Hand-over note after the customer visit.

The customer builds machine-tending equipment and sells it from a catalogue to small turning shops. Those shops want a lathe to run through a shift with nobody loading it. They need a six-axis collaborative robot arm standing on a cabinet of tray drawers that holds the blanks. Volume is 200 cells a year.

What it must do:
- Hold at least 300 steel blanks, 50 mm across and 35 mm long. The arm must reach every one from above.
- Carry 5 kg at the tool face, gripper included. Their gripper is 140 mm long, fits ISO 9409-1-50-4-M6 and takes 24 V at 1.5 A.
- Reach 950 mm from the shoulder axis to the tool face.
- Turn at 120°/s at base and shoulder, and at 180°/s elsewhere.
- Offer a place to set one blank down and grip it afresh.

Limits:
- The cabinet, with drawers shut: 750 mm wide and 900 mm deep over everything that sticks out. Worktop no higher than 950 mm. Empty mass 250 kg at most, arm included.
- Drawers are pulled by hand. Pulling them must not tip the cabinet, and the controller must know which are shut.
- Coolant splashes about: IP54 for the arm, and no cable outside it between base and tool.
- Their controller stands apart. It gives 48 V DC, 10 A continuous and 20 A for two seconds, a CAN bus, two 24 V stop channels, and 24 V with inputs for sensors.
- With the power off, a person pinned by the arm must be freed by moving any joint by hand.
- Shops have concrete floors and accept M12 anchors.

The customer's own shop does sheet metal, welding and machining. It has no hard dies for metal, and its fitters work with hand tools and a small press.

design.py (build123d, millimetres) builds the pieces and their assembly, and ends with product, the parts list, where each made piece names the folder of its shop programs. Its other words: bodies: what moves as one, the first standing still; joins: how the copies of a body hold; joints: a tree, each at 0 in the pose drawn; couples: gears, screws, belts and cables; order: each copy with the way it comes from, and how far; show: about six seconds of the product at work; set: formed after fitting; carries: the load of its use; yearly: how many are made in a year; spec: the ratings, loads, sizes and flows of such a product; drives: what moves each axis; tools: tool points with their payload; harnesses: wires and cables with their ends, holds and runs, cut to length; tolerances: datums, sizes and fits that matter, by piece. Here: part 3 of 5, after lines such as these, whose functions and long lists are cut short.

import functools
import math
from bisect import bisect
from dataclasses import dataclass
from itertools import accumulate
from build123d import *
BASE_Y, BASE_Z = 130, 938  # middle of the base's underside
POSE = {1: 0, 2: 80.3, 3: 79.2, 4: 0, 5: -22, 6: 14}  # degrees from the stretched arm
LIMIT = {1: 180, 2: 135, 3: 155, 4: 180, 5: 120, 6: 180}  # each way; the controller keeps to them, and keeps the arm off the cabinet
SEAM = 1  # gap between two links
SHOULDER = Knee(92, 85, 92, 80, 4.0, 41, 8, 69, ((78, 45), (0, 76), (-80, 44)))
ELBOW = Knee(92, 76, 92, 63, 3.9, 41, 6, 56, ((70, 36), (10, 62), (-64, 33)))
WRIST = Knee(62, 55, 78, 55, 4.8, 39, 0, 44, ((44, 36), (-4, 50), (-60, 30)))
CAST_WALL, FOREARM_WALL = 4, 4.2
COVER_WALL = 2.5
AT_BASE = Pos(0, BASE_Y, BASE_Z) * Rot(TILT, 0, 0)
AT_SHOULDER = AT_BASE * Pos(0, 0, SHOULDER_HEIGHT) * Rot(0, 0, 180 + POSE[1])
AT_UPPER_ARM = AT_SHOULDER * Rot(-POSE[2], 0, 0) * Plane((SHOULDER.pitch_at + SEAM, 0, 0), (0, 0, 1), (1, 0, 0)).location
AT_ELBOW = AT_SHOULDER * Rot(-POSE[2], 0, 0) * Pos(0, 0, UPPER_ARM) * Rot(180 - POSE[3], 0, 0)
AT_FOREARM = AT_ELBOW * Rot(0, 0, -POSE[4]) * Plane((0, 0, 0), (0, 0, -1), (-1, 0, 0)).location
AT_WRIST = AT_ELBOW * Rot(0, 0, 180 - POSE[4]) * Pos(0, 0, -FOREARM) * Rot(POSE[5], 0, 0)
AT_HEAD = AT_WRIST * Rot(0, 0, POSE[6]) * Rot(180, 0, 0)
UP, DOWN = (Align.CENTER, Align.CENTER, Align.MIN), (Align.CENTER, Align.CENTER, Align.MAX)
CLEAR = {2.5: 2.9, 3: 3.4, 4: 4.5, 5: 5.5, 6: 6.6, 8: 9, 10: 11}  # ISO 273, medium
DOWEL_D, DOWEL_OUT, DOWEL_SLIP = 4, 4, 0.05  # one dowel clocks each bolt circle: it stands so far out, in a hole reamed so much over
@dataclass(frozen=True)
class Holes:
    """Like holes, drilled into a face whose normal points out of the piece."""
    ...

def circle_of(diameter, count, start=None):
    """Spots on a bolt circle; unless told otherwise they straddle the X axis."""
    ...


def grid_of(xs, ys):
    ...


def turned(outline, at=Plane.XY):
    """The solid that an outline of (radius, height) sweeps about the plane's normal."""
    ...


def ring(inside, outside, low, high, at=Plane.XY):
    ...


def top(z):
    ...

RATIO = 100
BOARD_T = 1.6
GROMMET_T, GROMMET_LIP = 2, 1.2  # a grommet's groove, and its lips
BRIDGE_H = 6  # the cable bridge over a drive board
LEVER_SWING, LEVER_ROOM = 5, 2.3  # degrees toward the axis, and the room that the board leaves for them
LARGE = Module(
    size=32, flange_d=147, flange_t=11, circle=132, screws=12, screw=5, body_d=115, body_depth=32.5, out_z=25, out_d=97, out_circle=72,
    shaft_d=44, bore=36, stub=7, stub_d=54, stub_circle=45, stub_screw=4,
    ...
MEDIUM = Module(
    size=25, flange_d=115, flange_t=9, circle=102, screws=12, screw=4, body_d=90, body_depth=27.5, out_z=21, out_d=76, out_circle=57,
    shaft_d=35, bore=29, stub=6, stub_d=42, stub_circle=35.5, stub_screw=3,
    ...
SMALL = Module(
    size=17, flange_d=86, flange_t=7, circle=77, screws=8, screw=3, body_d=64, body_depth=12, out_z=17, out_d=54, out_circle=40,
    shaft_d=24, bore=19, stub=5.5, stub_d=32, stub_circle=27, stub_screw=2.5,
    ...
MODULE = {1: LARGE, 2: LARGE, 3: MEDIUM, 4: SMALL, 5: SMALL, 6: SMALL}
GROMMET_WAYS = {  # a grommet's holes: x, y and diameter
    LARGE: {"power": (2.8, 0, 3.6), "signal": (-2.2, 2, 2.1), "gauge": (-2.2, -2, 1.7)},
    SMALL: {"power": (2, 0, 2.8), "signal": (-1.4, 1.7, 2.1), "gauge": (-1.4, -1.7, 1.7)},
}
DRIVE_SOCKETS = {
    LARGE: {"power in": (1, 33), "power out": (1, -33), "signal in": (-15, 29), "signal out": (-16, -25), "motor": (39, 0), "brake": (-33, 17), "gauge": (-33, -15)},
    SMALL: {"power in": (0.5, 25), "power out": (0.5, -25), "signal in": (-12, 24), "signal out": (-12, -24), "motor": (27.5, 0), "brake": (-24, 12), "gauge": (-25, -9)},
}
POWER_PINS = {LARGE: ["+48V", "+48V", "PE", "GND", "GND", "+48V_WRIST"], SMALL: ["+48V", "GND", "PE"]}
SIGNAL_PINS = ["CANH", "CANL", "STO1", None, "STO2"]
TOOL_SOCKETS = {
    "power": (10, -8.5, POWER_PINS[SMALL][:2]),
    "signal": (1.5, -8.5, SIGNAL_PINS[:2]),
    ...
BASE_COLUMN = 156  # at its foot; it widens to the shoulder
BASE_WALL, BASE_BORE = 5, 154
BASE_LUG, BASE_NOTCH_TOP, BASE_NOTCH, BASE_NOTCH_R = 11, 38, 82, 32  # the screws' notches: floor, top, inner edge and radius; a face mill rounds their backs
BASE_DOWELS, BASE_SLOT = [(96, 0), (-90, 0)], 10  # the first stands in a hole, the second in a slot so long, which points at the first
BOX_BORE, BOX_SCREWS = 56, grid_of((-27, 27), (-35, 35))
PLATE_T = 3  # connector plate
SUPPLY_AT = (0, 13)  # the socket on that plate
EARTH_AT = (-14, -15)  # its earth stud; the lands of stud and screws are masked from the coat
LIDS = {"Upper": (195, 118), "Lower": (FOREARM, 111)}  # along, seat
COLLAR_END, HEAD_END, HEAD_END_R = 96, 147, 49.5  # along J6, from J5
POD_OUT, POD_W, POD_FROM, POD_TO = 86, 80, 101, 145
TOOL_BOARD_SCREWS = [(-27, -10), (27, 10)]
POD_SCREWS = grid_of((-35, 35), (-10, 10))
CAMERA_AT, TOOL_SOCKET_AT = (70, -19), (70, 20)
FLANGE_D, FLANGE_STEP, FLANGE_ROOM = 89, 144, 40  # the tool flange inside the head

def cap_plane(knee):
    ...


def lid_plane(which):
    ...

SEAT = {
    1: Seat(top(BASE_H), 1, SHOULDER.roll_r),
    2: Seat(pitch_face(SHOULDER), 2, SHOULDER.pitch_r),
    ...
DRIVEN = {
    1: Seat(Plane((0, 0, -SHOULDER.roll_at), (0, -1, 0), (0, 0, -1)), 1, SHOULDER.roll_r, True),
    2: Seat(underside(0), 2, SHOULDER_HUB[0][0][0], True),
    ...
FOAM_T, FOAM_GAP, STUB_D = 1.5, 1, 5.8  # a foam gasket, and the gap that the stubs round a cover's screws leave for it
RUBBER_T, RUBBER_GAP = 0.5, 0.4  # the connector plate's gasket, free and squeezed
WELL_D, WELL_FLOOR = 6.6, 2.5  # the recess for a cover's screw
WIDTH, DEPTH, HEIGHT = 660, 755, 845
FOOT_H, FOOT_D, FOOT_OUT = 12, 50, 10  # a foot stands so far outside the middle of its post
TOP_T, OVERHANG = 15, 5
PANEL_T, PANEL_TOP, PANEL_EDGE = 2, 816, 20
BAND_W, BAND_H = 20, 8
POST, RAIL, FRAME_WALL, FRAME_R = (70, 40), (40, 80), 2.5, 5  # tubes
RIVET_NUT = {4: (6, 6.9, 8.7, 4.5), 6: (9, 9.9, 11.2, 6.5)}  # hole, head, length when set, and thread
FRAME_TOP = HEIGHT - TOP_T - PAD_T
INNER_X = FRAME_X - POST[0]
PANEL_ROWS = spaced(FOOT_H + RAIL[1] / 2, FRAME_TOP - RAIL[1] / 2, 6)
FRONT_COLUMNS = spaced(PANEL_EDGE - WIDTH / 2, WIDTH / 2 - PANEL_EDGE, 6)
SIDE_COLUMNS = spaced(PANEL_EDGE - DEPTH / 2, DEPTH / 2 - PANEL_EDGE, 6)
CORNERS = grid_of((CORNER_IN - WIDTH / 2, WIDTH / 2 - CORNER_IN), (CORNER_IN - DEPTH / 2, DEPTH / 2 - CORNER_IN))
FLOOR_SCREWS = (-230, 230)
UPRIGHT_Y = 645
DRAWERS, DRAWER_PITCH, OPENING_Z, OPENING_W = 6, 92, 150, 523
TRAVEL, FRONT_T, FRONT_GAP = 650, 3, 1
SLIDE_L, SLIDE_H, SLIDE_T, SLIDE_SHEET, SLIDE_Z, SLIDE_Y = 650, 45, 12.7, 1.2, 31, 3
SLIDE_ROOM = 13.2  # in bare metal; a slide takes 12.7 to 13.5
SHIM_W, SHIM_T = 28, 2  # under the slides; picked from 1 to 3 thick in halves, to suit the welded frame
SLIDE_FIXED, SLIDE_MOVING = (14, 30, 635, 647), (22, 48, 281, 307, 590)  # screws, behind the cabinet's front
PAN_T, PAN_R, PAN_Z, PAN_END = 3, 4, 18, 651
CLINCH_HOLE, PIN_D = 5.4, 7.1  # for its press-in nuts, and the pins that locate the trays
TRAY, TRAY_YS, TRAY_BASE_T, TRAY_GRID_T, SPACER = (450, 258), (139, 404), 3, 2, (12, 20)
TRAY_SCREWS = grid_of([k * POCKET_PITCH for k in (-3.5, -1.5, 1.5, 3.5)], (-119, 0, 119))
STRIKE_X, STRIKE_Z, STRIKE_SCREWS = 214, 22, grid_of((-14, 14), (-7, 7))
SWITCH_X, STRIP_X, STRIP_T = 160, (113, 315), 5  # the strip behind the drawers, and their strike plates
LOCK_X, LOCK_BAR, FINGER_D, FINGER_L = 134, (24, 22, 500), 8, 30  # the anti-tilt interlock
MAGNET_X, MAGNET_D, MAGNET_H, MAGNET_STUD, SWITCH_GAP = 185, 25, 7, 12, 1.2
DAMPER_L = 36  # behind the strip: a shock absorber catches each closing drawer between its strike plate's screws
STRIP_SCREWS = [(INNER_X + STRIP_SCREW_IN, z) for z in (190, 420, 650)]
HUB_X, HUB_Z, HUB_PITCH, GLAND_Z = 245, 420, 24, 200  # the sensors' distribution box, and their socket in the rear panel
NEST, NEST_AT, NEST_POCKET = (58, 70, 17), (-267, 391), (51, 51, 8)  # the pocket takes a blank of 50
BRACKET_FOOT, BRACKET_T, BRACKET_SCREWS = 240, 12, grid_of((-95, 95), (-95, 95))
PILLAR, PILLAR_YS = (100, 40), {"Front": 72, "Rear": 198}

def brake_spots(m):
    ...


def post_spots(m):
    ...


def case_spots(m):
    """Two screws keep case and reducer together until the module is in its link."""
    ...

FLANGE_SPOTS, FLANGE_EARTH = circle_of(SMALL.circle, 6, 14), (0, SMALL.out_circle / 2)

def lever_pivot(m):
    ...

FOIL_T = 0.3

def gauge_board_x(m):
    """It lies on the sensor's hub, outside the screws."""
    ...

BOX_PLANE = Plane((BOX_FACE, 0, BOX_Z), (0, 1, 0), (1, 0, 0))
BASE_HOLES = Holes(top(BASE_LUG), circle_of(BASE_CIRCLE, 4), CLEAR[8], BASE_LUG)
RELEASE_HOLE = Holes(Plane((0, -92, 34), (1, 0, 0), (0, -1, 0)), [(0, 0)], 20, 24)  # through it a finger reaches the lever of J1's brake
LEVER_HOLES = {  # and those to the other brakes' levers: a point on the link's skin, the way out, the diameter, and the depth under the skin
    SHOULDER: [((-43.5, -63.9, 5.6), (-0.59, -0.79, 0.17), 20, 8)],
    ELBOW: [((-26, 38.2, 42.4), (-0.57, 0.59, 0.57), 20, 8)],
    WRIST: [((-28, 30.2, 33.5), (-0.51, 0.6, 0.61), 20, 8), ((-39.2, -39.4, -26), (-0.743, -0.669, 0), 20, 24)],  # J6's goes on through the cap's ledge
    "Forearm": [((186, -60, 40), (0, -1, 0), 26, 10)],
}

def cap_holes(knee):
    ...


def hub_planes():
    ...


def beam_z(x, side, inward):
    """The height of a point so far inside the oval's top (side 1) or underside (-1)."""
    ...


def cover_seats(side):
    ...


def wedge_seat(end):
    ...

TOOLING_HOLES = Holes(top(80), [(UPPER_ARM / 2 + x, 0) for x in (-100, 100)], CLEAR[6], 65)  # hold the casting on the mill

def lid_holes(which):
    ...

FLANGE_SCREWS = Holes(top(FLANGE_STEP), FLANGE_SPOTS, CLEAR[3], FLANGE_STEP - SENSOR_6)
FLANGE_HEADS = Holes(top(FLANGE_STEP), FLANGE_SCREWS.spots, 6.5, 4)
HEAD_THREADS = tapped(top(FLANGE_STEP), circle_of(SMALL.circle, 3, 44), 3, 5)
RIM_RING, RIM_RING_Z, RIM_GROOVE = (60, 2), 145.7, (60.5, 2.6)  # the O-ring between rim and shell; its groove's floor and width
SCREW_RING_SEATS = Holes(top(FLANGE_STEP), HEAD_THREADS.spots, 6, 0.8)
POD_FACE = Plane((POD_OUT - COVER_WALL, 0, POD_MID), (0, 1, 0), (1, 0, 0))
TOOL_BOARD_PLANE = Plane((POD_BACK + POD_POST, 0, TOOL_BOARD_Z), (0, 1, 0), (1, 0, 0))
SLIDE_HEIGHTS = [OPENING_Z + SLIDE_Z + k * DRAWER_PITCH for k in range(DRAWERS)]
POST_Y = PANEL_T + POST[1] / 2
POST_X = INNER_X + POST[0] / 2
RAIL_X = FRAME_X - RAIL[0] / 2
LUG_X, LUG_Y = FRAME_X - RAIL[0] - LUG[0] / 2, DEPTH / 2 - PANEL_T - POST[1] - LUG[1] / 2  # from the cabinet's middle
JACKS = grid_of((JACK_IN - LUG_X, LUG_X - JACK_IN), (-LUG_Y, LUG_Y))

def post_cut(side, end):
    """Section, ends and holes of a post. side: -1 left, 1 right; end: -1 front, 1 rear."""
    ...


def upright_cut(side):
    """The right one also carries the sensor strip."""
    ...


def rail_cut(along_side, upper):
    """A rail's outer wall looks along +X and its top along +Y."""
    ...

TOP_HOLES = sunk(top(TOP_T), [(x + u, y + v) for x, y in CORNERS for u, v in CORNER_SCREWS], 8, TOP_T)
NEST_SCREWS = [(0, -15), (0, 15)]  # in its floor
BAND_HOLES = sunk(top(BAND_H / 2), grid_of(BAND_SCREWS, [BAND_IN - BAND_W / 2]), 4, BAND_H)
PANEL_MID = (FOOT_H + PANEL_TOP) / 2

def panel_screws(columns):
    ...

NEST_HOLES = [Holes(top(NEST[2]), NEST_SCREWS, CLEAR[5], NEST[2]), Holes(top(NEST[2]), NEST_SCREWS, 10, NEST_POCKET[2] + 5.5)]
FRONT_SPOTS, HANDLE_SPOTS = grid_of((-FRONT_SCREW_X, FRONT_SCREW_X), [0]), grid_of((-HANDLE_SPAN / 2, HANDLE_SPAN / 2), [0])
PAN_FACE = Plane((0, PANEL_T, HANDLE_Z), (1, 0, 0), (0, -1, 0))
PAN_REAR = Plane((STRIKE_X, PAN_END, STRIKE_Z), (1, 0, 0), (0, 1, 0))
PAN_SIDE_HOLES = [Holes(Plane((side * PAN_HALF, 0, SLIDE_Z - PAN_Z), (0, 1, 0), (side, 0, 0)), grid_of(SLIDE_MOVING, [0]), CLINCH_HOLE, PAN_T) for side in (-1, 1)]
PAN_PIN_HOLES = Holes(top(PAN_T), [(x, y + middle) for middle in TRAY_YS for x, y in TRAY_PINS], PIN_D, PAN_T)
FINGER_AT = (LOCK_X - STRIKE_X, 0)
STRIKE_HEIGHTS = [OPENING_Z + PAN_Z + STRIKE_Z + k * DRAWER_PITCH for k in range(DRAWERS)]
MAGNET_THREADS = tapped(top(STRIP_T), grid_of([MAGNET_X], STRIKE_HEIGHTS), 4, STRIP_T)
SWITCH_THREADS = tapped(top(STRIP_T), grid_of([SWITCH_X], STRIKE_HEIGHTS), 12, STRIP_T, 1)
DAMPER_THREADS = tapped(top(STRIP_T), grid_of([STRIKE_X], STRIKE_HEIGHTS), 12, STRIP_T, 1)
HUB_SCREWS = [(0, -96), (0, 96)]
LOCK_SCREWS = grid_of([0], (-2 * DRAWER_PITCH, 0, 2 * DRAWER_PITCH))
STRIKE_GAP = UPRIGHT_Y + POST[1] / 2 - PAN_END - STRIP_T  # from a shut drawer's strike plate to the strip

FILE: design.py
def make_interlock_bar():
    """While one finger is out of its mouth, the bar holds the other five by their necks."""
    with BuildPart() as bar:
        wide, deep, long = LOCK_BAR
        Box(wide, long, deep, align=UP)
        with Locations(*grid_of([0], [z - HUB_Z for z in STRIKE_HEIGHTS])):
            Cylinder(FINGER_D / 2 + 1.5, deep - 3, align=UP, mode=Mode.SUBTRACT)
        with Locations(top(deep)), Locations(*LOCK_SCREWS):
            CounterBoreHole(CLEAR[4] / 2 + 0.25, 4.5, deep - 3)
    return bar.part


def make_interlock_finger():
    with BuildPart() as finger:
        Cylinder(FINGER_D / 2, FINGER_L, align=UP)
        chamfer(finger.edges().sort_by(Axis.Z)[-1], 2)
        add(ring(FINGER_D - 3, FINGER_D + 1, FINGER_L - 10, FINGER_L - 4), mode=Mode.SUBTRACT)
        with BuildSketch():
            RegularPolygon(5, 6, major_radius=False)
        extrude(amount=5)
        Cylinder(2, STRIP_T - 0.5, align=DOWN)
    return finger.part


SWITCH_L = 27  # behind the strip


def make_drawer_sensor():
    """With its lock nut, which bears on z = 0."""
    with BuildPart() as sensor:
        with BuildSketch():
            RegularPolygon(8.5, 6, major_radius=False)
        extrude(amount=4)
        Cylinder(6, SWITCH_L, align=UP)
        Cylinder(6, STRIP_T + STRIKE_GAP - SWITCH_GAP, align=DOWN)
    return sensor.part


def make_drawer_damper():
    """With its lock nut, which bears on z = 0. Its nose is the shut drawer's stop; its rod is drawn pushed in"""
    with BuildPart() as damper:
        with BuildSketch():
            RegularPolygon(7, 6, major_radius=False)
        extrude(amount=4)
        Cylinder(6, DAMPER_L, align=UP)
        Cylinder(6, STRIP_T + STRIKE_GAP, align=DOWN)
        chamfer(damper.edges().sort_by(Axis.Z)[0], 1)
    return damper.part


HUB_PORTS, HUB_H = [(k - 3) * HUB_PITCH for k in range(DRAWERS + 1)], 20


def make_distribution_box():
    with BuildPart() as box:
        with BuildSketch():
            RectangleRounded(28, 206, 5)
        extrude(amount=3)
        with BuildSketch():
            RectangleRounded(28, 178, 3)
        extrude(amount=HUB_H - 4)
        with Locations(*grid_of([0], HUB_PORTS)):
            Cylinder(6.5, HUB_H, align=UP)
        with Locations(*HUB_SCREWS):
            Hole(CLEAR[4] / 2)
    return box.part


# ================================================================ fasteners
HEADS = {
    "ISO4762": {2.5: (4.5, 2.5, 2), 3: (5.5, 3, 2.5), 4: (7, 4, 3), 5: (8.5, 5, 4), 8: (13, 8, 6), 10: (16, 10, 8)},
    "ISO7380": {3: (5.7, 1.65, 2), 4: (7.6, 2.2, 2.5), 5: (9.5, 2.75, 3), 6: (10.5, 3.3, 4)},
    "ISO10642": {3: (6.72, 1.86, 2), 4: (8.96, 2.48, 2.5), 8: (17.92, 4.96, 5)},
    "TAPPING": {2.9: (5.6, 2.2, 2)},
}  # head across, high, and its key


def make_screw(standard, size, length):
    (across, high, key), r, tip = HEADS[standard][size], size / 2, 0.1 * size
    if standard == "ISO4762":
        head = [(r, 0), (across / 2, 0), (across / 2, 0.9 * high), (0.45 * across, high), (0, high)]
    elif standard == "ISO10642":
        head = [(r, -high), (across / 2, 0), (0, 0)]
    else:
        head = [(r, 0), (across / 2, 0), (across / 2, 0.25 * high), (0.27 * across, high), (0, high)]
    with BuildPart() as screw:
        add(turned([(0, -length), (r - tip, -length), (r, tip - length), *head]))
        with BuildSketch(top(head[-1][1])):
            RegularPolygon(key / 2, 6, major_radius=False)
        extrude(amount=-0.55 * high, mode=Mode.SUBTRACT)
    return screw.part


def rivet_nut_thread(size):
    *_, length, thread = RIVET_NUT[size]
    return Holes(top(thread - length), [(0, 0)], size, thread)


def make_rivet_nut(size):
    """As set: its head is flush with z = 0, and its neck has folded to a collar behind the tube's wall."""
    hole, head, length, thread = RIVET_NUT[size]
    r, collar, neck, fold = hole / 2, 0.675 * hole, 0.6 * size, -FRAME_WALL - 1.2
    with BuildPart() as insert:
        add(turned([
            (neck, 0), (head / 2, 0), (r, r - head / 2), (r, -FRAME_WALL), (collar, -FRAME_WALL), (collar, fold), (r, fold), (r, -length),
            (size / 2, -length), (size / 2, thread - length), (neck, thread - length),
        ]))
    return insert.part


def make_clinch_nut():
    with BuildPart() as insert:
        Cylinder(7.9 / 2, 2, align=UP)
        Cylinder(CLINCH_HOLE / 2, 0.9, align=DOWN)
        Hole(2)
    return insert.part


def make_earth_stud():
    with BuildPart() as stud:
        Cylinder(2, 12, align=UP)
        chamfer(stud.edges().sort_by(Axis.Z)[-1], 0.45)
    return stud.part


def make_dowel(d, length):
    with BuildPart() as dowel:
        Cylinder(d / 2, length, align=UP)
        chamfer(dowel.edges().filter_by(GeomType.CIRCLE), d / 10)
    return dowel.part


def make_diamond_pin(d, length):
    """Its upper end bears along Y only: it clocks the reducer, which the case's bore centres."""
    with BuildPart() as pin:
        add(make_dowel(d, length))
        with BuildSketch(top(length)):
            Rectangle(2 * d, 2 * d)
            Polygon((0.4 * d, 0), (0, 0.6 * d), (-0.4 * d, 0), (0, -0.6 * d), align=None, mode=Mode.SUBTRACT)
        extrude(amount=-DOWEL_OUT, mode=Mode.SUBTRACT)
        add(ring(0.75 * d, 2 * d, 0, 0.5, top(length - DOWEL_OUT)), mode=Mode.SUBTRACT)  # run-out for the grinding wheel
    return pin.part


def make_sleeve(bore, outside, length):
    with BuildPart() as sleeve:
        Cylinder(outside / 2, length, align=UP)
        Hole(bore / 2)
    return sleeve.part


SERRATED = {4: (4.3, 8, 0.5), 6: (6.4, 11, 0.7), 8: (8.4, 15, 0.8), 10: (10.5, 18, 0.9)}  # DIN 6798 A, which bite through a coat for the earth; drawn flat
PANEL_NUT_T = 2.5


def make_nut(size, height=PANEL_NUT_T, across=None):
    with BuildPart() as hexagon:
        with BuildSketch():
            RegularPolygon((across or size + 3) / 2, 6, major_radius=False)
            Circle(size / 2, mode=Mode.SUBTRACT)
        extrude(amount=height)
    return hexagon.part


# ================================================================ where each copy stands, and the order of assembly
PLACES, BODIES, JOINS, JOINTS, COUPLES, DRIVES = {}, {"cabinet": []}, [], [], [], []
X, Y, Z = (1, 0, 0), (0, 1, 0), (0, 0, 1)
BACK_X, BACK_Y, BACK_Z = (-1, 0, 0), (0, -1, 0), (0, 0, -1)
OVER = Rot(180, 0, 0)
COVER_SCREW = "Cover screw M3x8, nylon patch"  # liquid thread lock would crack the covers


def put(piece, body, *places):
    """Lists copies of a piece on a body, and gives their names."""
    known = PLACES.setdefault(piece, [])
    names = [f"{piece}-{len(known) + k + 1}" for k in range(len(places))]
    known += places
    BODIES.setdefault(body, []).extend(names)
    return names


def point(at, *spot):
    return [round(v, 4) for v in (at * Pos(*spot)).position]


def way(at, direction):
    return [round(v, 7) for v in (at * Pos(*direction)).position - at.position]


def step(names, direction=None, travel=40, at=Location()):
    return {"put": names, "from": way(at, direction), "travel": travel} if direction else {"put": names}


def group(name, *steps):
    return {"group": name, "steps": list(steps)}


def join(how, ones, other):
    JOINS.extend([one, other[0], how] for one in ones)


def screwed(piece, body, at, spots, height=0, travel=30):
    """Screws whose heads bear at this height over a place, and the step that puts them in."""
    return step(put(piece, body, *(at * Pos(x, y, height) for x, y in spots)), Z, travel, at)


# ---------------------------------------------------------------- the arm
LINKS = ["cabinet", "shoulder", "upper arm", "elbow", "forearm", "wrist", "head"]

AT_COLUMN = AT_BASE * Rot(0, 0, 90)
AT_LINK = [AT_COLUMN, AT_SHOULDER, AT_UPPER_ARM, AT_ELBOW, AT_FOREARM, AT_WRIST, AT_HEAD]
AXIS = {1: "J1 base", 2: "J2 shoulder", 3: "J3 elbow", 4: "J4 forearm roll", 5: "J5 wrist bend", 6: "J6 tool roll"}
SENSE = {1: 1, 2: -1, 3: -1, 4: -1, 5: 1, 6: -1}  # of each axis against its module's output
CASTINGS = ["Base", "Shoulder housing", "Upper arm", "Elbow housing", "Forearm", "Wrist housing"]
HOME = {1: 0, 2: 1, 3: 3, 4: 4, 5: 5, 6: 5}  # the link that holds each module
OUTPUT = {1: 1, 2: 2, 3: 2, 4: 3, 5: 4, 6: 6}  # and the link on its output
AT_OUTPUT = {j: AT_LINK[OUTPUT[j]] * seat.face.location * Pos(0, 0, seat.m.sensor_top - seat.depth) * OVER for j, seat in DRIVEN.items()}
AT_MODULE = {j: AT_LINK[HOME[j]] * seat.face.location * Pos(0, 0, seat.m.case_flange - seat.depth) for j, seat in SEAT.items()}
AT_BOARD = {j: at * Pos(0, 0, MODULE[j].board_z) * OVER for j, at in AT_MODULE.items()}
TURN = {j: SENSE[j] * POSE[j] * (-1 if HOME[j] == j else 1) for j in MODULE}  # of each output in its module
RATING = {LARGE: (178, 330, 120), MEDIUM: (65, 155, 180), SMALL: (24, 54, 180)}  # N m rated and peak, which the reducer limits (the largest peak, the drive's current), and degrees a second
# Screws for the flange, the sensor's hub, its rim, the rotor shaft, the brake and the case
MODULE_SCREWS = {
    LARGE: ("M5x25", "M5x16", "M5x20", "M4x20", "M3x20", "M3x14"),
    MEDIUM: ("M4x20", "M4x12", "M4x16", "M3x20", "M3x20", "M3x12"),
    SMALL: ("M3x16", "M3x10", "M3x12", "M2.5x16", "M3x16", "M3x10"),
}
BOARDS, BRIDGES, GROMMETS, WINDINGS, BRAKES, SENSORS, AMPLIFIERS, CLOSED = {}, {}, {}, {}, {}, {}, {}, {}


def locked(size):
    return f"Cap screw {size}, thread lock"


def button(size):
    return f"Button screw {size}, thread lock"


def tube_ends(j):
    """The grommet in the bridge, and the tube's mouth; the wires run straight between them at the middle of the joint's range."""
    m, flip = MODULE[j], Pos(0, 0, GROMMET_T) * OVER if HOME[j] == j else Location()
    return AT_MODULE[j] * Pos(0, 0, m.bridge_z) * flip, AT_MODULE[j] * Rot(0, 0, TURN[j]) * Pos(0, 0, m.mouth_z - GROMMET_T) * flip


def module_steps(j):
    """Builds joint j's module aside, and screws it into its link."""
    m, at, fixed, driven, rotor = MODULE[j], AT_MODULE[j], LINKS[HOME[j]], LINKS[OUTPUT[j]], f"J{j} rotor"
    flange, _, _, shaft_screw, brake_screw, case_screw = map(locked, MODULE_SCREWS[m])
    kind, back, bearing_at = "small" if m is SMALL else "large", at * Pos(0, 0, m.back_z) * OVER, at * Pos(0, 0, m.bearing_z)
    housing, output, generator = put(f"Reducer housing {m.size}", fixed, at), put(f"Reducer output {m.size}", driven, AT_OUTPUT[j]), put(f"Wave generator {m.size}", rotor, at)
    shaft, magnets = put(f"Rotor shaft {m.size}", rotor, at), put(f"Motor rotor {m.size}", rotor, at)
    inner, outer = put(f"Bearing inner ring {kind}", rotor, bearing_at), put(f"Bearing outer ring {kind}", fixed, bearing_at)
    case, stator, WINDINGS[j] = put(f"Motor case {m.size}", fixed, at), put(f"Motor stator {m.size}", fixed, at), put(f"Motor windings {m.size}", fixed, at)
    dowel = put("Diamond pin 4x12", fixed, at * Pos(*m.rim_dowel, -m.case_flange - DOWEL_OUT))
    BRAKES[j], disc, brake_hub = put(f"Brake {m.size}", fixed, back), put(f"Brake disc {m.size}", rotor, back), put(f"Brake hub {kind}", rotor, bearing_at)
    motor_ring = put(f"Motor encoder ring {kind}", rotor, at * Pos(0, 0, m.ring_z) * OVER)
    hub, tube, tail_at = put(f"Tube hub {m.size}", driven, at), put(f"Cable tube {m.size}", driven, at), at * Pos(0, 0, m.hub_end)
    tail_inner, tail_outer = put(f"Tube bearing inner ring {kind}", driven, tail_at), put(f"Tube bearing outer ring {kind}", rotor, tail_at)
    output_ring = put(f"Output encoder ring {kind}", driven, tail_at * OVER)
    BOARDS[j], BRIDGES[j] = put(f"Drive board {kind}", fixed, AT_BOARD[j]), put(f"Cable bridge {kind}", fixed, AT_BOARD[j] * Pos(0, 0, BOARD_T + BRIDGE_H))
    GROMMETS[j], liner = put(f"Grommet {kind}", fixed, tube_ends(j)[0]), put(f"Tube liner {m.size}", driven, at)
    release, pivot = f"J{j} brake release", back * lever_pivot(m)
    lever = put(f"Brake lever {m.size}", release, pivot)
    join("glue", magnets, shaft)
    join("glue", stator + outer, case)  # epoxy, and retaining compound on the bearing
    join("glue", hub, tube)
    for piece, seat in ((hub, output), (motor_ring, brake_hub), (output_ring, tube)):
        join("glue", piece, seat)  # medium retaining compound, which a puller undoes
    join("press", inner + brake_hub, shaft)
    join("press", tail_inner, tube)
    join("snap", liner, tube)
    join("press", GROMMETS[j], BRIDGES[j])
    join("press", dowel, case)
    axis = {"type": "hinge", "at": point(at, 0, 0, m.out_z), "axis": way(at, (0, 0, SENSE[j]))}
    JOINTS.append({"name": AXIS[j], "on": LINKS[j - 1], "moves": LINKS[j], "range": [-LIMIT[j] - POSE[j], LIMIT[j] - POSE[j]], **axis})
    JOINTS.append({"name": rotor, "on": fixed, "moves": rotor, **axis})
    JOINTS.append({"name": release, "type": "hinge", "on": fixed, "moves": release, "at": point(pivot, 0, 0, 0), "axis": way(pivot, BACK_Y), "range": [0, LEVER_SWING], "holds_by": BRAKES[j] + lever})
    COUPLES.append({"follows": rotor, "drive": AXIS[j], "ratio": RATIO if HOME[j] == j else -RATIO, "between": generator + output, "unit": True})
    DRIVES.append({"joint": AXIS[j], "by": stator + magnets, **dict(zip(("rated", "peak", "speed"), RATING[m])), "brake": True})
    aside = group(
        f"J{j} module",
        step(housing + output + generator),
        step(shaft, BACK_Z, 20, at),
        screwed(shaft_screw, rotor, at * OVER, circle_of(m.stub_circle, 6), m.grip - m.input_z, 70),
        step(magnets, BACK_Z, 70, at),
        step(inner + outer, BACK_Z, 45, at),
        step(brake_hub, BACK_Z, 30, at),
        group(f"J{j} stator", step(case), step(dowel, Z, 20, at), step(stator + WINDINGS[j], Z, 75, at)),
        step([f"@J{j} stator"], BACK_Z, 105, at),
        screwed(case_screw, fixed, at, case_spots(m), m.flange_t),
        step(BRAKES[j] + disc + lever, BACK_Z, 30, at),
        screwed(brake_screw, fixed, back, brake_spots(m), m.brake_h - 3),
        step(motor_ring, BACK_Z, 15, at),
        group(f"J{j} tube", step(hub), step(tube, BACK_Z, 20, at), step(liner, Z, 135, at)),
        step([f"@J{j} tube"], Z, 135, at),
        step(tail_inner + tail_outer, BACK_Z, 20, at),
        step(output_ring, BACK_Z, 15, at),
        screwed(f"Standoff M3x{m.post_h}", fixed, back, post_spots(m), travel=35),
        step(BOARDS[j], BACK_Z, 15, at),
        screwed(locked("M3x6"), fixed, AT_BOARD[j], post_spots(m)[2:], BOARD_T, 15),
        screwed(f"Standoff M3x{BRIDGE_H}", fixed, AT_BOARD[j], post_spots(m)[:2], BOARD_T, 15),
        step(BRIDGES[j], BACK_Z, 25, at),
        screwed(locked("M3x6"), fixed, AT_BOARD[j], post_spots(m)[:2], m.board_z - m.bridge_z, 15),
        step(GROMMETS[j], BACK_Z, 10, at),
    )
    return [aside, step([f"@J{j} module"], Z, 150, at), screwed(flange, fixed, at, circle_of(m.circle, m.screws), m.flange_t, 45)]


def sensor_steps(j):
    """Bonds the gauges and their board to joint j's torque sensor, and screws that to the link which it drives."""
    m, at, body = MODULE[j], AT_OUTPUT[j], LINKS[OUTPUT[j]]
    sensor, foil = put(f"Torque sensor {m.size}", body, at), put(f"Strain gauges {m.size}", body, at * Pos(0, 0, m.sensor_top))
    SENSORS[j], AMPLIFIERS[j] = sensor, put("Gauge board", body, at * Pos(gauge_board_x(m), 0, m.sensor_top + FOIL_T))
    hub_dowel, rim_dowel = put("Dowel 4x10", body, at * Pos(*m.hub_dowel, m.out_z - DOWEL_OUT), at * Pos(*m.rim_dowel, m.sensor_top + DOWEL_OUT) * OVER)
    join("glue", foil, sensor)
    join("glue", AMPLIFIERS[j], foil)
    join("press", [hub_dowel, rim_dowel], sensor)
    aside = group(f"J{j} sensor", step(sensor), step([hub_dowel], BACK_Z, 15, at), step([rim_dowel], Z, 15, at), step(foil, Z, 15, at), step(AMPLIFIERS[j], Z, 15, at))
    if j == 6:
        return [aside, step([f"@J{j} sensor"], Z, 20, at)]
    return [aside, step([f"@J{j} sensor"], BACK_Z, 30, at), screwed(locked(MODULE_SCREWS[m][2]), body, at * OVER, circle_of(m.circle, m.rim_screws), -m.out_z)]


def hub_step(j):
    """Closes joint j: after it, the module's leads are plugged into the next link."""
    m = MODULE[j]
    screws = screwed(locked(MODULE_SCREWS[m][1]), LINKS[OUTPUT[j]], AT_OUTPUT[j], circle_of(m.out_circle, m.screws), m.sensor_top, 190 if j in (1, 4) else 90)
    CLOSED[j] = screws["put"][-1]
    return screws


def seal_step(j):
    seal = put(f"Joint seal {MODULE[j].size}", LINKS[HOME[j]], AT_LINK[HOME[j]] * SEAT[j].face.location)
    join("press", seal, [f"{CASTINGS[HOME[j]]}-1"])
    return step(seal, Z, 25, AT_MODULE[j])


def casting_step(link):
    return step(put(CASTINGS[link], LINKS[link], AT_LINK[link]))


def plug_step(piece, body, at, holder):
    plug = put(piece, body, at)
    join("press", plug, [holder])
    return step(plug, Z, 30, at)


def finger_plug_steps(piece, part, link, holder):
    """These plugs stand as deep in their holes as the one in the base."""
    return [plug_step(piece, LINKS[link], AT_LINK[link] * Plane(spot, z_dir=out).offset(-BASE_WALL).location, holder) for spot, out, *_ in LEVER_HOLES[part]]


def release_plug_step():
    at = AT_COLUMN * Pos(0, BASE_WALL - BASE_COLUMN / 2 - RELEASE_HOLE.face.origin.Y) * RELEASE_HOLE.face.location
    return plug_step("Release plug", "cabinet", at, "Base-1")


def cap_steps(name, knee, link):
    body, at = LINKS[link], AT_LINK[link] * cap_plane(knee).location
    return [
        step(put(f"{name} gasket", body, at), Z, 90, at),
        step(put(f"{name} cap", body, at), Z, 90, at),
        screwed(COVER_SCREW, body, at, cap_holes(knee).spots, WELL_FLOOR),
        *finger_plug_steps("Release plug", knee, link, f"{name} cap-1"),
    ]


def cover_steps():
    steps, at = [], AT_UPPER_ARM
    for name, ((_, inside), plane) in zip(("Shoulder", "Elbow"), hub_planes()):
        steps.append(step(put(f"{name} hub plug", "upper arm", at * plane.offset(inside[-1][1]).location), Z, 20, at))
        join("snap", steps[-1]["put"], ["Upper arm-1"])
    for side in (1, -1):
        places = [at * Pos(x, 0, beam_z(x, side, CAST_WALL / 2)) * Rot(90 - 90 * side, 0, 0) for x, _ in TOOLING_HOLES.spots]
        steps.append(step(put("Stopper", "upper arm", *places), (0, 0, side), 10, at))
        join("press", steps[-1]["put"], ["Upper arm-1"])
    for side, name in ((1, "Upper long cover"), (-1, "Lower long cover")):
        screws = put(COVER_SCREW, "upper arm", *(at * seat.offset(WELL_FLOOR).location for seat in cover_seats(side)))
        steps += [step(put(name, "upper arm", at), (0, side, 0), 110, at), step(screws, (0, side, 0), 45, at)]
    for end, name in enumerate(("Shoulder end cover", "Elbow end cover")):
        steps += [step(put(name, "upper arm", at), X if end else BACK_X, 110, at), screwed(COVER_SCREW, "upper arm", at * wedge_seat(end).location, [(0, 0)], WELL_FLOOR)]
    for which in LIDS:
        steps += [
            step(put("Lid gasket", "forearm", AT_FOREARM * lid_plane(which).location), Z, 40, AT_FOREARM),
            step(put(f"{which} forearm lid", "forearm", AT_FOREARM), Z, 40, AT_FOREARM),
            screwed(COVER_SCREW, "forearm", AT_FOREARM * lid_plane(which).location, lid_holes(which).spots, WELL_FLOOR, 40),
        ]
    return steps + finger_plug_steps("Wide release plug", "Forearm", 4, "Forearm-1")


def head_steps():
    at, board_at, floor = AT_HEAD, AT_HEAD * TOOL_BOARD_PLANE.location, POD_TO - COVER_WALL
    shell, collar, keypad = put("Head shell", "head", at), put("Head collar", "head", at), put("Teaching keypad", "head", at)
    seal = put("Head seal", "head", at * Pos(0, 0, WRIST.roll_at + SEAM) * OVER)
    camera, socket = put("Camera", "head", at * Pos(*CAMERA_AT, floor)), put("Tool socket", "head", at * Pos(*TOOL_SOCKET_AT, POD_TO))
    join("glue", collar + keypad + camera, shell)
    join("press", seal, collar)
    return [
        *sensor_steps(6),
        hub_step(6),
        screwed("Earth screw M3x6", "head", AT_OUTPUT[6], [FLANGE_EARTH], SMALL.sensor_top + RING_TERMINAL_T),
        step(put("Tool flange", "head", at), Z, 20, at),
        screwed(locked("M3x10"), "head", at, FLANGE_SCREWS.spots, FLANGE_STEP - FLANGE_HEADS.depth),
        step(put("O-ring 60x2", "head", at * Pos(0, 0, RIM_RING_Z)), Z, 15, at),
        screwed("O-ring 4x1", "head", at, SCREW_RING_SEATS.spots, FLANGE_STEP - SCREW_RING_SEATS.depth / 2, 15),
        group(
            "head shell",
            step(shell),
            step(collar, BACK_Z, 15, at),
            step(seal, BACK_Z, 15, at),
            step(keypad, BACK_X, 15, at),
            step(put("Tool board", "head", board_at), X, 40, at),
            screwed("Tapping screw 2.9x9.5", "head", board_at, TOOL_BOARD_SCREWS, BOARD_T, 40),
            {"put": camera, "path": [way(at, (0, 0, -4)), way(at, (30, 0, 0))]},
            step(socket, Z, 20, at),
            {"put": put("Socket nut M8", "head", at * Pos(*TOOL_SOCKET_AT, floor) * OVER), "path": [way(at, (0, 0, -7)), way(at, (30, 0, 0))]},
        ),
        step(["@head shell"], Z, 80, at),
        screwed("Countersunk screw M3x8, nylon patch", "head", at, HEAD_THREADS.spots, HEAD_END),
    ]


AT_PLATE = AT_COLUMN * BOX_PLANE.offset(RUBBER_GAP).location
AT_SUPPLY = AT_PLATE * Pos(*SUPPLY_AT, PLATE_T)
AT_POD_LID = AT_HEAD * POD_FACE.location
RING_TERMINAL_T = 0.8


def connector_steps():
    plate, stud = put("Connector plate", "cabinet", AT_PLATE), put("Earth stud", "cabinet", AT_PLATE * Pos(*EARTH_AT, PLATE_T) * OVER)
    join("press", stud, plate)  # self-clinching
    aside = group(
        "connector",
        step(plate),
        step(stud, Z, 20, AT_PLATE),
        screwed("Serrated washer M4", "cabinet", AT_PLATE * Pos(*EARTH_AT) * OVER, [(0, 0)], travel=20),
        step(put("Supply socket", "cabinet", AT_SUPPLY), Z, 20, AT_PLATE),
        step(put("Socket nut M20", "cabinet", AT_PLATE * Pos(*SUPPLY_AT) * OVER), BACK_Z, 20, AT_PLATE),
        step(put("Nut M4, thread lock", "cabinet", AT_PLATE * Pos(*EARTH_AT, -SERRATED[4][2] - 2 * RING_TERMINAL_T) * OVER), BACK_Z, 20, AT_PLATE),
    )
    gasket = step(put("Connector gasket", "cabinet", AT_COLUMN * BOX_PLANE.location), Z, 20, AT_PLATE)
    return [gasket, aside, step(["@connector"], Z, 20, AT_PLATE), screwed(button("M4x12"), "cabinet", AT_PLATE, BOX_SCREWS, PLATE_T)]


ARM = group(
    "arm",
    casting_step(0),
    *connector_steps(),  # its wires are tied while the base is empty
    *module_steps(1),
    seal_step(1),
    release_plug_step(),
    group("shoulder", casting_step(1), *sensor_steps(1)),
    step(["@shoulder"], Z, 60, AT_MODULE[1]),
    hub_step(1),
    *module_steps(2),
    seal_step(2),
    group("upper arm", casting_step(2), *sensor_steps(2), *sensor_steps(3)),
    step(["@upper arm"], Z, 60, AT_MODULE[2]),
    hub_step(2),
    group(
        "elbow and forearm",
        casting_step(3),
        *sensor_steps(4),
        group("forearm", casting_step(4), *module_steps(4), seal_step(4), *sensor_steps(5)),
        step(["@forearm"], BACK_Z, 60, AT_MODULE[4]),
        hub_step(4),
        *module_steps(3),
        seal_step(3),
    ),
    step(["@elbow and forearm"], BACK_Z, 60, AT_MODULE[3]),
    hub_step(3),
    group("wrist", casting_step(5), *module_steps(6), *module_steps(5), seal_step(5)),
    step(["@wrist"], BACK_Z, 60, AT_MODULE[5]),
    hub_step(5),
    *head_steps(),
    step(put("Pod gasket", "head", AT_POD_LID), Z, 20, AT_POD_LID),
    step(put("Pod lid", "head", AT_POD_LID), Z, 20, AT_POD_LID),
    screwed("Tapping screw 2.9x9.5", "head", AT_POD_LID, POD_SCREWS, FOAM_GAP + COVER_WALL),
    *cover_steps(),
    *cap_steps("Shoulder", SHOULDER, 1),
    *cap_steps("Elbow", ELBOW, 3),
    *cap_steps("Wrist", WRIST, 5),
)

# ---------------------------------------------------------------- the cabinet
MIDDLE = Pos(0, DEPTH / 2)
SIDES, ENDS = {-1: "left", 1: "right"}, {-1: "Front", 1: "Rear"}
AT_STRIP = Plane((0, UPRIGHT_Y + POST[1] / 2 + STRIP_T, 0), X, BACK_Y).location


def facing(x, y, z, out):
    """A place on an upright face: Z looks out of it and Y up."""
    return Plane((x, y, z), (-out[1], out[0], 0), (*out, 0)).location


def behind_strip(x, z):
    return facing(x, AT_STRIP.position.Y, z, (0, 1))


def rivet_nut_steps(tube, cut):
    piece, number = tube[0].rsplit("-", 1)
    at, steps = PLACES[piece][int(number) - 1], []
    for holes, size in ((holes, size) for holes in cut[-1] for size, (hole, *_) in RIVET_NUT.items() if hole == holes.d):
        steps.append(screwed(f"Rivet nut M{size}", "cabinet", at * holes.face.location, holes.spots, travel=20))
        join("stake", steps[-1]["put"], tube)  # pulled up from one side
    return steps


def frame_steps():
    """MAG-welded in a jig; the rivet nuts are set after coating."""
    post_y = {-1: POST_Y, 1: DEPTH - POST_Y}
    posts = {(s, e): put(f"{ENDS[e]} {SIDES[s]} post", "cabinet", Pos(s * POST_X, post_y[e])) for s in SIDES for e in ENDS}
    sides, crosses = {}, {}
    for level, z in (("Lower", PANEL_ROWS[0]), ("Upper", PANEL_ROWS[-1])):
        for k in (-1, 1):
            sides[level, k] = put(f"{level} side rail", "cabinet", Plane((k * RAIL_X, DEPTH / 2, z), (k, 0, 0), (0, -k, 0)).location)
            crosses[level, k] = put(f"{level} cross rail", "cabinet", Plane((0, post_y[k], z), (0, k, 0), (k, 0, 0)).location)
        for (s, e), post in posts.items():
            join("weld", sides[level, s] + crosses[level, e], post)
    uprights = {s: put(f"Slide upright {SIDES[s]}", "cabinet", Pos(s * POST_X, UPRIGHT_Y)) for s in SIDES}
    bearer = put("Bearer", "cabinet", Plane((0, BASE_Y + BRACKET_SCREWS[-1][1], PANEL_ROWS[-1]), Y, X).location)
    soles, lugs, pads = [], [], put("Bracket pad", "cabinet", *(Pos(x, BASE_Y, FRAME_TOP) for x, _ in BRACKET_SCREWS[:2]))
    join("weld", pads, bearer)
    join("weld", pads, crosses["Upper", -1])
    for s in SIDES:
        join("weld", sides["Lower", s] + sides["Upper", s], uprights[s])
        join("weld", bearer, sides["Upper", s])
    for (s, e), post in posts.items():
        soles += put("Sole plate", "cabinet", Pos(s * POST_X, post_y[e], FOOT_H) * Rot(0, 0, 90 - 90 * s))
        pads += put("Corner pad", "cabinet", MIDDLE * Pos(s * CORNERS[-1][0], e * CORNERS[-1][1], FRAME_TOP))
        join("weld", soles[-1:] + pads[-1:], post)
        join("weld", pads[-1:], sides["Upper", s])
        lugs += put("Anchor lug", "cabinet", MIDDLE * Pos(s * LUG_X, e * LUG_Y, FOOT_H) * Rot(0, 0, 90 - 90 * s))
        join("weld", soles[-1:] + sides["Lower", s] + crosses["Lower", e], lugs[-1:])
    walls = [group(f"{SIDES[s]} side", step(uprights[s]), step(sides["Lower", s], BACK_Z), step(sides["Upper", s], Z), step(posts[s, -1], BACK_Y), step(posts[s, 1], Y)) for s in SIDES]
    frame = group("frame", walls[0], step(["@left side"]), step(sum(crosses.values(), bearer), X), walls[1], step(["@right side"], X), step(soles, BACK_Z), step(lugs, BACK_Z), step(pads, Z))
    frame["steps"].append(step(put("Foot", "cabinet", *(Pos(s * (POST_X + FOOT_OUT), post_y[e]) for s, e in posts)), BACK_Z, 45))
    frame["steps"].append(step(put("Anchor jack", "cabinet", *(MIDDLE * Pos(*spot) for spot in JACKS)), BACK_Z, 45))
    tubes = [(post, post_cut(*corner)) for corner, post in posts.items()] + [(upright, upright_cut(s)) for s, upright in uprights.items()]
    tubes += [(rail, rail_cut(rails is sides, level == "Upper")) for rails in (sides, crosses) for (level, _), rail in rails.items()]
    return [frame, step(["@frame"]), *(nuts for tube, cut in tubes for nuts in rivet_nut_steps(tube, cut))]


def bracket_steps():
    at = Pos(0, BASE_Y, HEIGHT)
    foot, seat = put("Bracket foot", "cabinet", at), put("Sloping plate", "cabinet", AT_BASE * Pos(0, 0, -BRACKET_T))
    pillars = [put(f"{which} pillar", "cabinet", Pos(0, y, HEIGHT + BRACKET_T))[0] for which, y in PILLAR_YS.items()]
    join("weld", pillars, foot)
    join("weld", pillars, seat)
    dowels = put("Dowel 8x16", "cabinet", *(AT_COLUMN * Pos(x, y, -10) for x, y in BASE_DOWELS))
    join("press", dowels, seat)  # m6 in H7, both drawn at 8
    return [
        group("bracket", step(foot), step(pillars, Z), step(seat, Z, 40, AT_BASE), step(dowels, Z, 20, AT_BASE)),
        step(["@bracket"], Z),
        screwed("Serrated washer M10", "cabinet", at, BRACKET_SCREWS, BRACKET_T, 10),
        screwed("Washer M10", "cabinet", at, BRACKET_SCREWS, BRACKET_T + SERRATED[10][2], 10),
        screwed(locked("M10x40"), "cabinet", at, BRACKET_SCREWS, BRACKET_T + SERRATED[10][2] + 2, 45),
    ]


def slid(drawer, travel):
    """Each stage of a drawer's slides takes half of its travel."""
    return {f"{stage} {drawer}": travel / 2 for stage in ("left middle rail", "right middle rail", "drawer")}


def shim_step(side):
    """The strips are tacked on with tape until the slides' screws clamp them."""
    columns = (sum(SLIDE_FIXED[:2]) / 2, sum(SLIDE_FIXED[2:]) / 2)
    shims = put("Slide shim", "cabinet", *(facing(side * INNER_X, y, 0, (-side, 0)) for y in columns))
    for shim, tube in zip(shims, (f"Front {SIDES[side]} post-1", f"Slide upright {SIDES[side]}-1")):
        join("glue", [shim], [tube])
    return step(shims, (-side, 0, 0), 20)


def drawer_steps(k):
    """The slides of drawer k, counted from below, and the drawer itself."""
    out, body, z = TRAVEL * (k == 0), f"drawer {k + 1}", OPENING_Z + PAN_Z + k * DRAWER_PITCH
    at, middles, slides, rails = Pos(0, -out, z), {side: f"{name} middle rail {k + 1}" for side, name in SIDES.items()}, [], []
    for side in SIDES:
        rail_at = Plane((side * (INNER_X - SHIM_T), 0, SLIDE_HEIGHTS[k]), Y, (-side, 0, 0)).location
        slides += [
            step(put("Slide cabinet rail", "cabinet", rail_at), Z, 20, rail_at),
            screwed(button("M4x12"), "cabinet", rail_at, grid_of(SLIDE_FIXED, [0]), SLIDE_SHEET, 20),
            step(put("Slide middle rail", middles[side], Pos(0, -out / 2) * rail_at), BACK_Y, SLIDE_L + 20),
        ]
        rail_at = Pos(0, -out) * rail_at * Pos(0, 0, SLIDE_ROOM - SLIDE_T)
        rails += [step(put("Slide drawer rail", body, rail_at), BACK_Z, 20, rail_at), screwed(button("M4x8"), body, rail_at * OVER, grid_of(SLIDE_MOVING, [0]), SLIDE_SHEET - SLIDE_T, 20)]
    stage = {"type": "slide", "at": [0, 0, SLIDE_HEIGHTS[k]], "axis": BACK_Y, "range": [-out / 2, (TRAVEL - out) / 2]}
    if k > 0:
        stage["after"] = slid(1, -TRAVEL)  # the interlock lets one drawer out at a time
    if k > 1:
        stage["after"][AXIS[2]] = -50  # the arm lifts its hand out of the way
    JOINTS.extend({"name": middle, "on": "cabinet", "moves": middle, **stage} for middle in middles.values())
    if k > 0:
        JOINTS[-1]["after"] = {**stage["after"], middles[-1]: TRAVEL / 2}  # a middle rail follows its drawer
    JOINTS.append({"name": body, "on": middles[-1], "moves": body, **stage})  # it rides on the right middle rail as well
    face, rear = at * PAN_FACE.location, at * PAN_REAR.location
    pan = put("Drawer pan", body, at)
    inserts = [screwed("Clinch nut M4", body, at * holes.face.location * OVER, holes.spots, PAN_T, 10) for holes in PAN_SIDE_HOLES]
    inserts.append(step(put("Tray pin", body, *(at * place for place in PAN_PIN_HOLES.places(-PAN_T))), BACK_Z, 12))
    join("press", [name for insert in inserts for name in insert["put"]], pan)  # self-clinching
    drawer = group(
        body,
        step(pan),
        *inserts,
        *rails,
        step(put("Drawer front", body, face), BACK_Y),
        screwed(button("M5x12"), body, face, FRONT_SPOTS, FRONT_T),
        screwed("Nut M5", body, face * OVER, FRONT_SPOTS, PAN_T, 15),
        step(put("Handle", body, face * Pos(0, 0, FRONT_T)), BACK_Y),
        screwed(button("M6x16"), body, face * OVER, HANDLE_SPOTS, PAN_T),
        step(put("Strike plate", body, rear), Y),
        screwed(button("M4x8"), body, rear * OVER, STRIKE_SCREWS, PAN_T),
        screwed("Interlock finger", body, rear, [FINGER_AT], STRIP_T),
    )
    for n, y in enumerate(TRAY_YS):
        tray_at, name = at * Pos(0, y, PAN_T), f"tray {2 * k + n + 1}"
        base = put("Tray base", body, tray_at)
        join("rests", base, [f"Drawer pan-{k + 1}"])
        spacers = screwed("Tray spacer", body, tray_at, TRAY_SCREWS, TRAY_BASE_T)
        join("press", spacers["put"], base)
        grid = step(put("Tray grid", body, tray_at * Pos(0, 0, TRAY_BASE_T + SPACER[1])), Z)
        drawer["steps"] += [group(name, step(base), spacers, grid, screwed(button("M5x12"), body, tray_at, TRAY_SCREWS, TRAY_BASE_T + SPACER[1] + TRAY_GRID_T)), step([f"@{name}"], Z, 70)]
    return slides, [drawer, step([f"@{body}"], BACK_Y, SLIDE_L + 20)]


def strip_steps():
    return [
        group(
            "sensor strip",
            step(put("Sensor strip", "cabinet", AT_STRIP)),
            screwed("Pot magnet", "cabinet", AT_STRIP, MAGNET_THREADS.spots, STRIP_T + STRIKE_GAP - MAGNET_H),
            step(put("Interlock bar", "cabinet", behind_strip(LOCK_X, HUB_Z)), Y),
            screwed(button("M4x8"), "cabinet", behind_strip(LOCK_X, HUB_Z), LOCK_SCREWS, 3),
            step(put("Distribution box", "cabinet", behind_strip(HUB_X, HUB_Z)), Y),
            screwed(button("M4x8"), "cabinet", behind_strip(HUB_X, HUB_Z), HUB_SCREWS, 3),
        ),
        step(["@sensor strip"], Y, 15),
        step(put(button("M6x16"), "cabinet", *(behind_strip(*spot) for spot in STRIP_SCREWS)), Y, 20),
    ]


def setting_steps():
    """From the open back, dampers, magnets and sensors are set to the shut drawers and locked."""
    pieces = {"Drawer damper": DAMPER_THREADS, "Nut M4, thread lock": MAGNET_THREADS, "Drawer sensor": SWITCH_THREADS}
    return [step(put(piece, "cabinet", *(behind_strip(*spot) for spot in holes.spots)), Y, 25) for piece, holes in pieces.items()]


AT_SENSOR_SOCKET = facing(HUB_X, DEPTH, GLAND_Z, (0, 1))


def panel_steps(panel, out):
    """One screw earths each panel; the rear one gets its socket on the bench."""
    half, columns = (WIDTH / 2, SIDE_COLUMNS) if out[0] else (DEPTH / 2, FRONT_COLUMNS)
    at, (first, *others) = MIDDLE * facing(out[0] * (half - PANEL_T), out[1] * (half - PANEL_T), PANEL_MID, out), panel_screws(columns)
    names, aside = put(f"{panel} panel", "cabinet", at), []
    if panel == "Rear":
        socket, socket_nut = put("Sensor socket", "cabinet", AT_SENSOR_SOCKET), put("Socket nut M12", "cabinet", AT_SENSOR_SOCKET * Pos(0, 0, -PANEL_T) * OVER)
        names, aside = ["@rear panel"], [group("rear panel", step(names), step(socket, Y), step(socket_nut, BACK_Y))]
    return [
        *aside,
        step(names, Z, 360, at),
        screwed(button("M6x16"), "cabinet", at, others, PANEL_T),
        screwed("Serrated washer M6", "cabinet", at, [first], PANEL_T),
        screwed(button("M6x16"), "cabinet", at, [first], PANEL_T + SERRATED[6][2]),
    ]


def casing_steps():
    floor_at = MIDDLE * Pos(0, 0, FOOT_H + RAIL[1])
    steps = [step(put("Floor", "cabinet", floor_at), BACK_Y, DEPTH), screwed(button("M4x12"), "cabinet", floor_at, grid_of(FLOOR_SCREWS, (POST_Y - DEPTH / 2, DEPTH / 2 - POST_Y)), PANEL_T)]
    for turn in (0, 90, 180, 270):
        band, half = ("Side band", WIDTH / 2) if turn % 180 else ("Cross band", DEPTH / 2)
        at = MIDDLE * Rot(0, 0, turn) * Pos(0, BAND_W / 2 - half, FRAME_TOP + BAND_H / 2)
        steps += [step(put(band, "cabinet", at), Z), screwed("Countersunk screw M4x20", "cabinet", at, BAND_HOLES.spots, BAND_H / 2)]
    return steps + panel_steps("Side", (-1, 0)) + panel_steps("Side", (1, 0)) + panel_steps("Front", (0, -1))

def top_steps():
    top_at, nest_at = MIDDLE * Pos(0, 0, HEIGHT - TOP_T), Pos(*NEST_AT, HEIGHT)
    return [
        step(put("Top plate", "cabinet", top_at), Z),
        screwed("Countersunk screw M8x25, thread lock", "cabinet", top_at, TOP_HOLES.spots, TOP_T),
        step(put("Regrip nest", "cabinet", nest_at), Z),
        screwed(locked("M5x16"), "cabinet", nest_at, NEST_SCREWS, NEST[2] - NEST_HOLES[1].depth),
    ]


def base_screw_steps():
    """They go into their notches from the side; the first one earths the bracket."""
    steps = [screwed("Serrated washer M8", "cabinet", AT_COLUMN, BASE_HOLES.spots[:1], BASE_LUG)]
    for k, (x, y) in enumerate(BASE_HOLES.spots):
        screw = put(locked("M8x22"), "cabinet", AT_COLUMN * Pos(x, y, BASE_LUG + SERRATED[8][2] * (k == 0)))
        steps.append({"put": screw, "path": [way(AT_COLUMN, (0, 0, 35)), way(AT_COLUMN, (x, y, 0))]})
    return steps


SLIDE_STEPS, DRAWER_STEPS = zip(*map(drawer_steps, range(DRAWERS)))
ORDER = [
    *frame_steps(),
    *map(shim_step, SIDES),
    *sum(SLIDE_STEPS, []),
    *strip_steps(),
    *casing_steps(),
    *sum(DRAWER_STEPS[::-1], []),  # the open one last, for the interlock
    *setting_steps(),
    *panel_steps("Rear", (0, 1)),
    *top_steps(),
    *bracket_steps(),
    ARM,
    step(["@arm"], Z, 40, AT_BASE),
    *base_screw_steps(),
    step(put("Supply plug", "cabinet", AT_SUPPLY), Z, 30, AT_SUPPLY),
]


# ================================================================ wiring
# Rails
#   +48V  from the controller through the base's socket, behind its slow fuse of 10 A: 10 A without end, 20 A for two seconds; it runs from board to board through the hollow joints
#   +48V_WRIST  the same behind a slow fuse of 5 A on the board of J3, for the single wires to J4, J5, J6 and the head
#   +48V_COIL  each brake's own, behind a fuse of 0.5 A
#   PE  from the socket to the stud in the connector plate, and on with the 48 V to every motor case and the tool flange; serrated washers lead it to bracket, frame and panels
#   STO1, STO2  the two channels of the controller's stop circuit, 24 V. On each drive board the first feeds the gate supply and the brake's high side,
#     and the second enables that supply and the brake's low side: either one takes the torque away and closes the brake
#   +12V  gate supply, +3V3 logic, encoders and strain gauges: made on each drive board
#   +24V  for the tool, made on the tool board, 1.5 A, with a cut-out at 1.6; the drawer sensors take 24 V from the controller through the rear socket
# Each joint's drive board has the motor's bridge, the brake's output and both encoder chips; the board on its torque sensor amplifies the two bridges.
# Without current, each brake is held open by its lever, behind a pull-out plug: in the base, in the caps, and in the forearm's side.
# The tool board ends the CAN bus, and serves keypad, camera and the tool socket: two inputs, two protected outputs and RS-485.
# A module is wired on the bench: power and gauge leads run through its lined tube as loose wires, the signals twisted.
# Only the bridge's grommet grips them there; their next hold lies in the next link, and the joint's turn spreads over all that length.
COLOUR = {
    "+48V": "red", "GND": "black", "PE": "green-yellow", "CANH": "white", "CANL": "blue", "STO1": "orange", "STO2": "violet",
    "+3V3": "pink", "GAUGE_A": "white", "GAUGE_B": "grey",
}
BUS_AMPS = {1: 10, 2: 9, 3: 6.5, 4: 4.5, 5: 3.5, 6: 2.2, 7: 0.9}  # into each board; 7 is the tool board
INLINE = {(3, "power"): "Micro-Fit 2x3", (5, "power"): "Nano-Fit 1x3", (3, "signal"): "PicoBlade 5", (5, "signal"): "PicoBlade 5"}  # where the long links part from J3 and J5
SENSOR_CABLE_D, TRUNK_D = 3.3, 5.2
BOARDS[7] = ["Tool board-1"]


def led(at, *spots):
    return [point(at, *spot) for spot in spots]


def family(j):
    return LARGE if j <= 3 else SMALL


def plug(j, socket, **words):
    sockets = TOOL_SOCKETS if j == 7 else DRIVE_SOCKETS[family(j)]
    return {"board": BOARDS[j][0], "ref": f"J{list(sockets).index(socket) + 1}", **words}


def leads(copy, at, spot, out, by="lead", pitch=1.3):
    return {"on": copy, "by": by, "at": point(at, *spot), "out": way(at, out), "row": way(at, Y), "pitch": pitch}


def tied(copy, at, spot, along):
    return {"tie": copy, "at": point(at, *spot), "along": way(at, along)}


def over(j, socket, share, height):
    """A point above a drive board, this share of the way from its middle to a socket."""
    x, y = DRIVE_SOCKETS[family(j)][socket]
    return point(AT_BOARD[j], share * x, share * y, height)


def bus_wires(kind, j):
    """From the end "out" toward board j."""
    if kind == "signal":
        nets = TOOL_SOCKETS[kind][2] if j == 7 else SIGNAL_PINS
        return [[net, f"out.{pin}", f"in.{pin}", f"AWG26 PTFE flex {COLOUR[net]}", 0.2] for pin, net in enumerate(nets, 1) if net]
    wires = []
    for pin, net in enumerate(POWER_PINS[family(j)], 1):
        rail = "+48V_WRIST" if (j, net) == (4, "+48V") else net
        start = "earth.1" if (j, net) == (1, "PE") else f"out.{POWER_PINS[LARGE].index(rail) + 1 if j == 4 else pin}"
        end, amps = "earth.1" if (j, net) == (7, "PE") else f"in.{pin}", BUS_AMPS[j] / POWER_PINS[family(j)].count(net) * (net != "PE")
        if net in COLOUR:
            wires.append([net if rail == net else f"{rail}>{net}", start, end, f"AWG{22 if j == 7 else 20} PTFE flex {COLOUR[net]}", amps])
    return wires


def grip(j, kind):
    """The split grommet in joint j's bridge, which is pushed in when the plugs have passed."""
    (x, y, _), (grommet,), at = GROMMET_WAYS[family(j)][kind], GROMMETS[j], tube_ends(j)[0]
    return {"bridge": {"by": grommet, "at": point(at, x, y, GROMMET_T / 2), "along": way(at, Z), "after": grommet}}


def through_joint(j, socket, length, free):
    """From a plug on board j over its bridge, and through the tube; the free length reaches to the hold in the next link."""
    kind = socket.split()[0]
    (x, y, _), high = GROMMET_WAYS[family(j)][kind], (22 if kind == "power" else 17) + 3 * (j <= 3)
    start, mouth = (Vector(point(at, x, y, 0)) for at in tube_ends(j))
    return [length, over(j, socket, 0.5, high), "bridge", free, *(point(Pos(start + (mouth - start) * share), 0, 0, 0) for share in (0.5, 0.85, 1))]
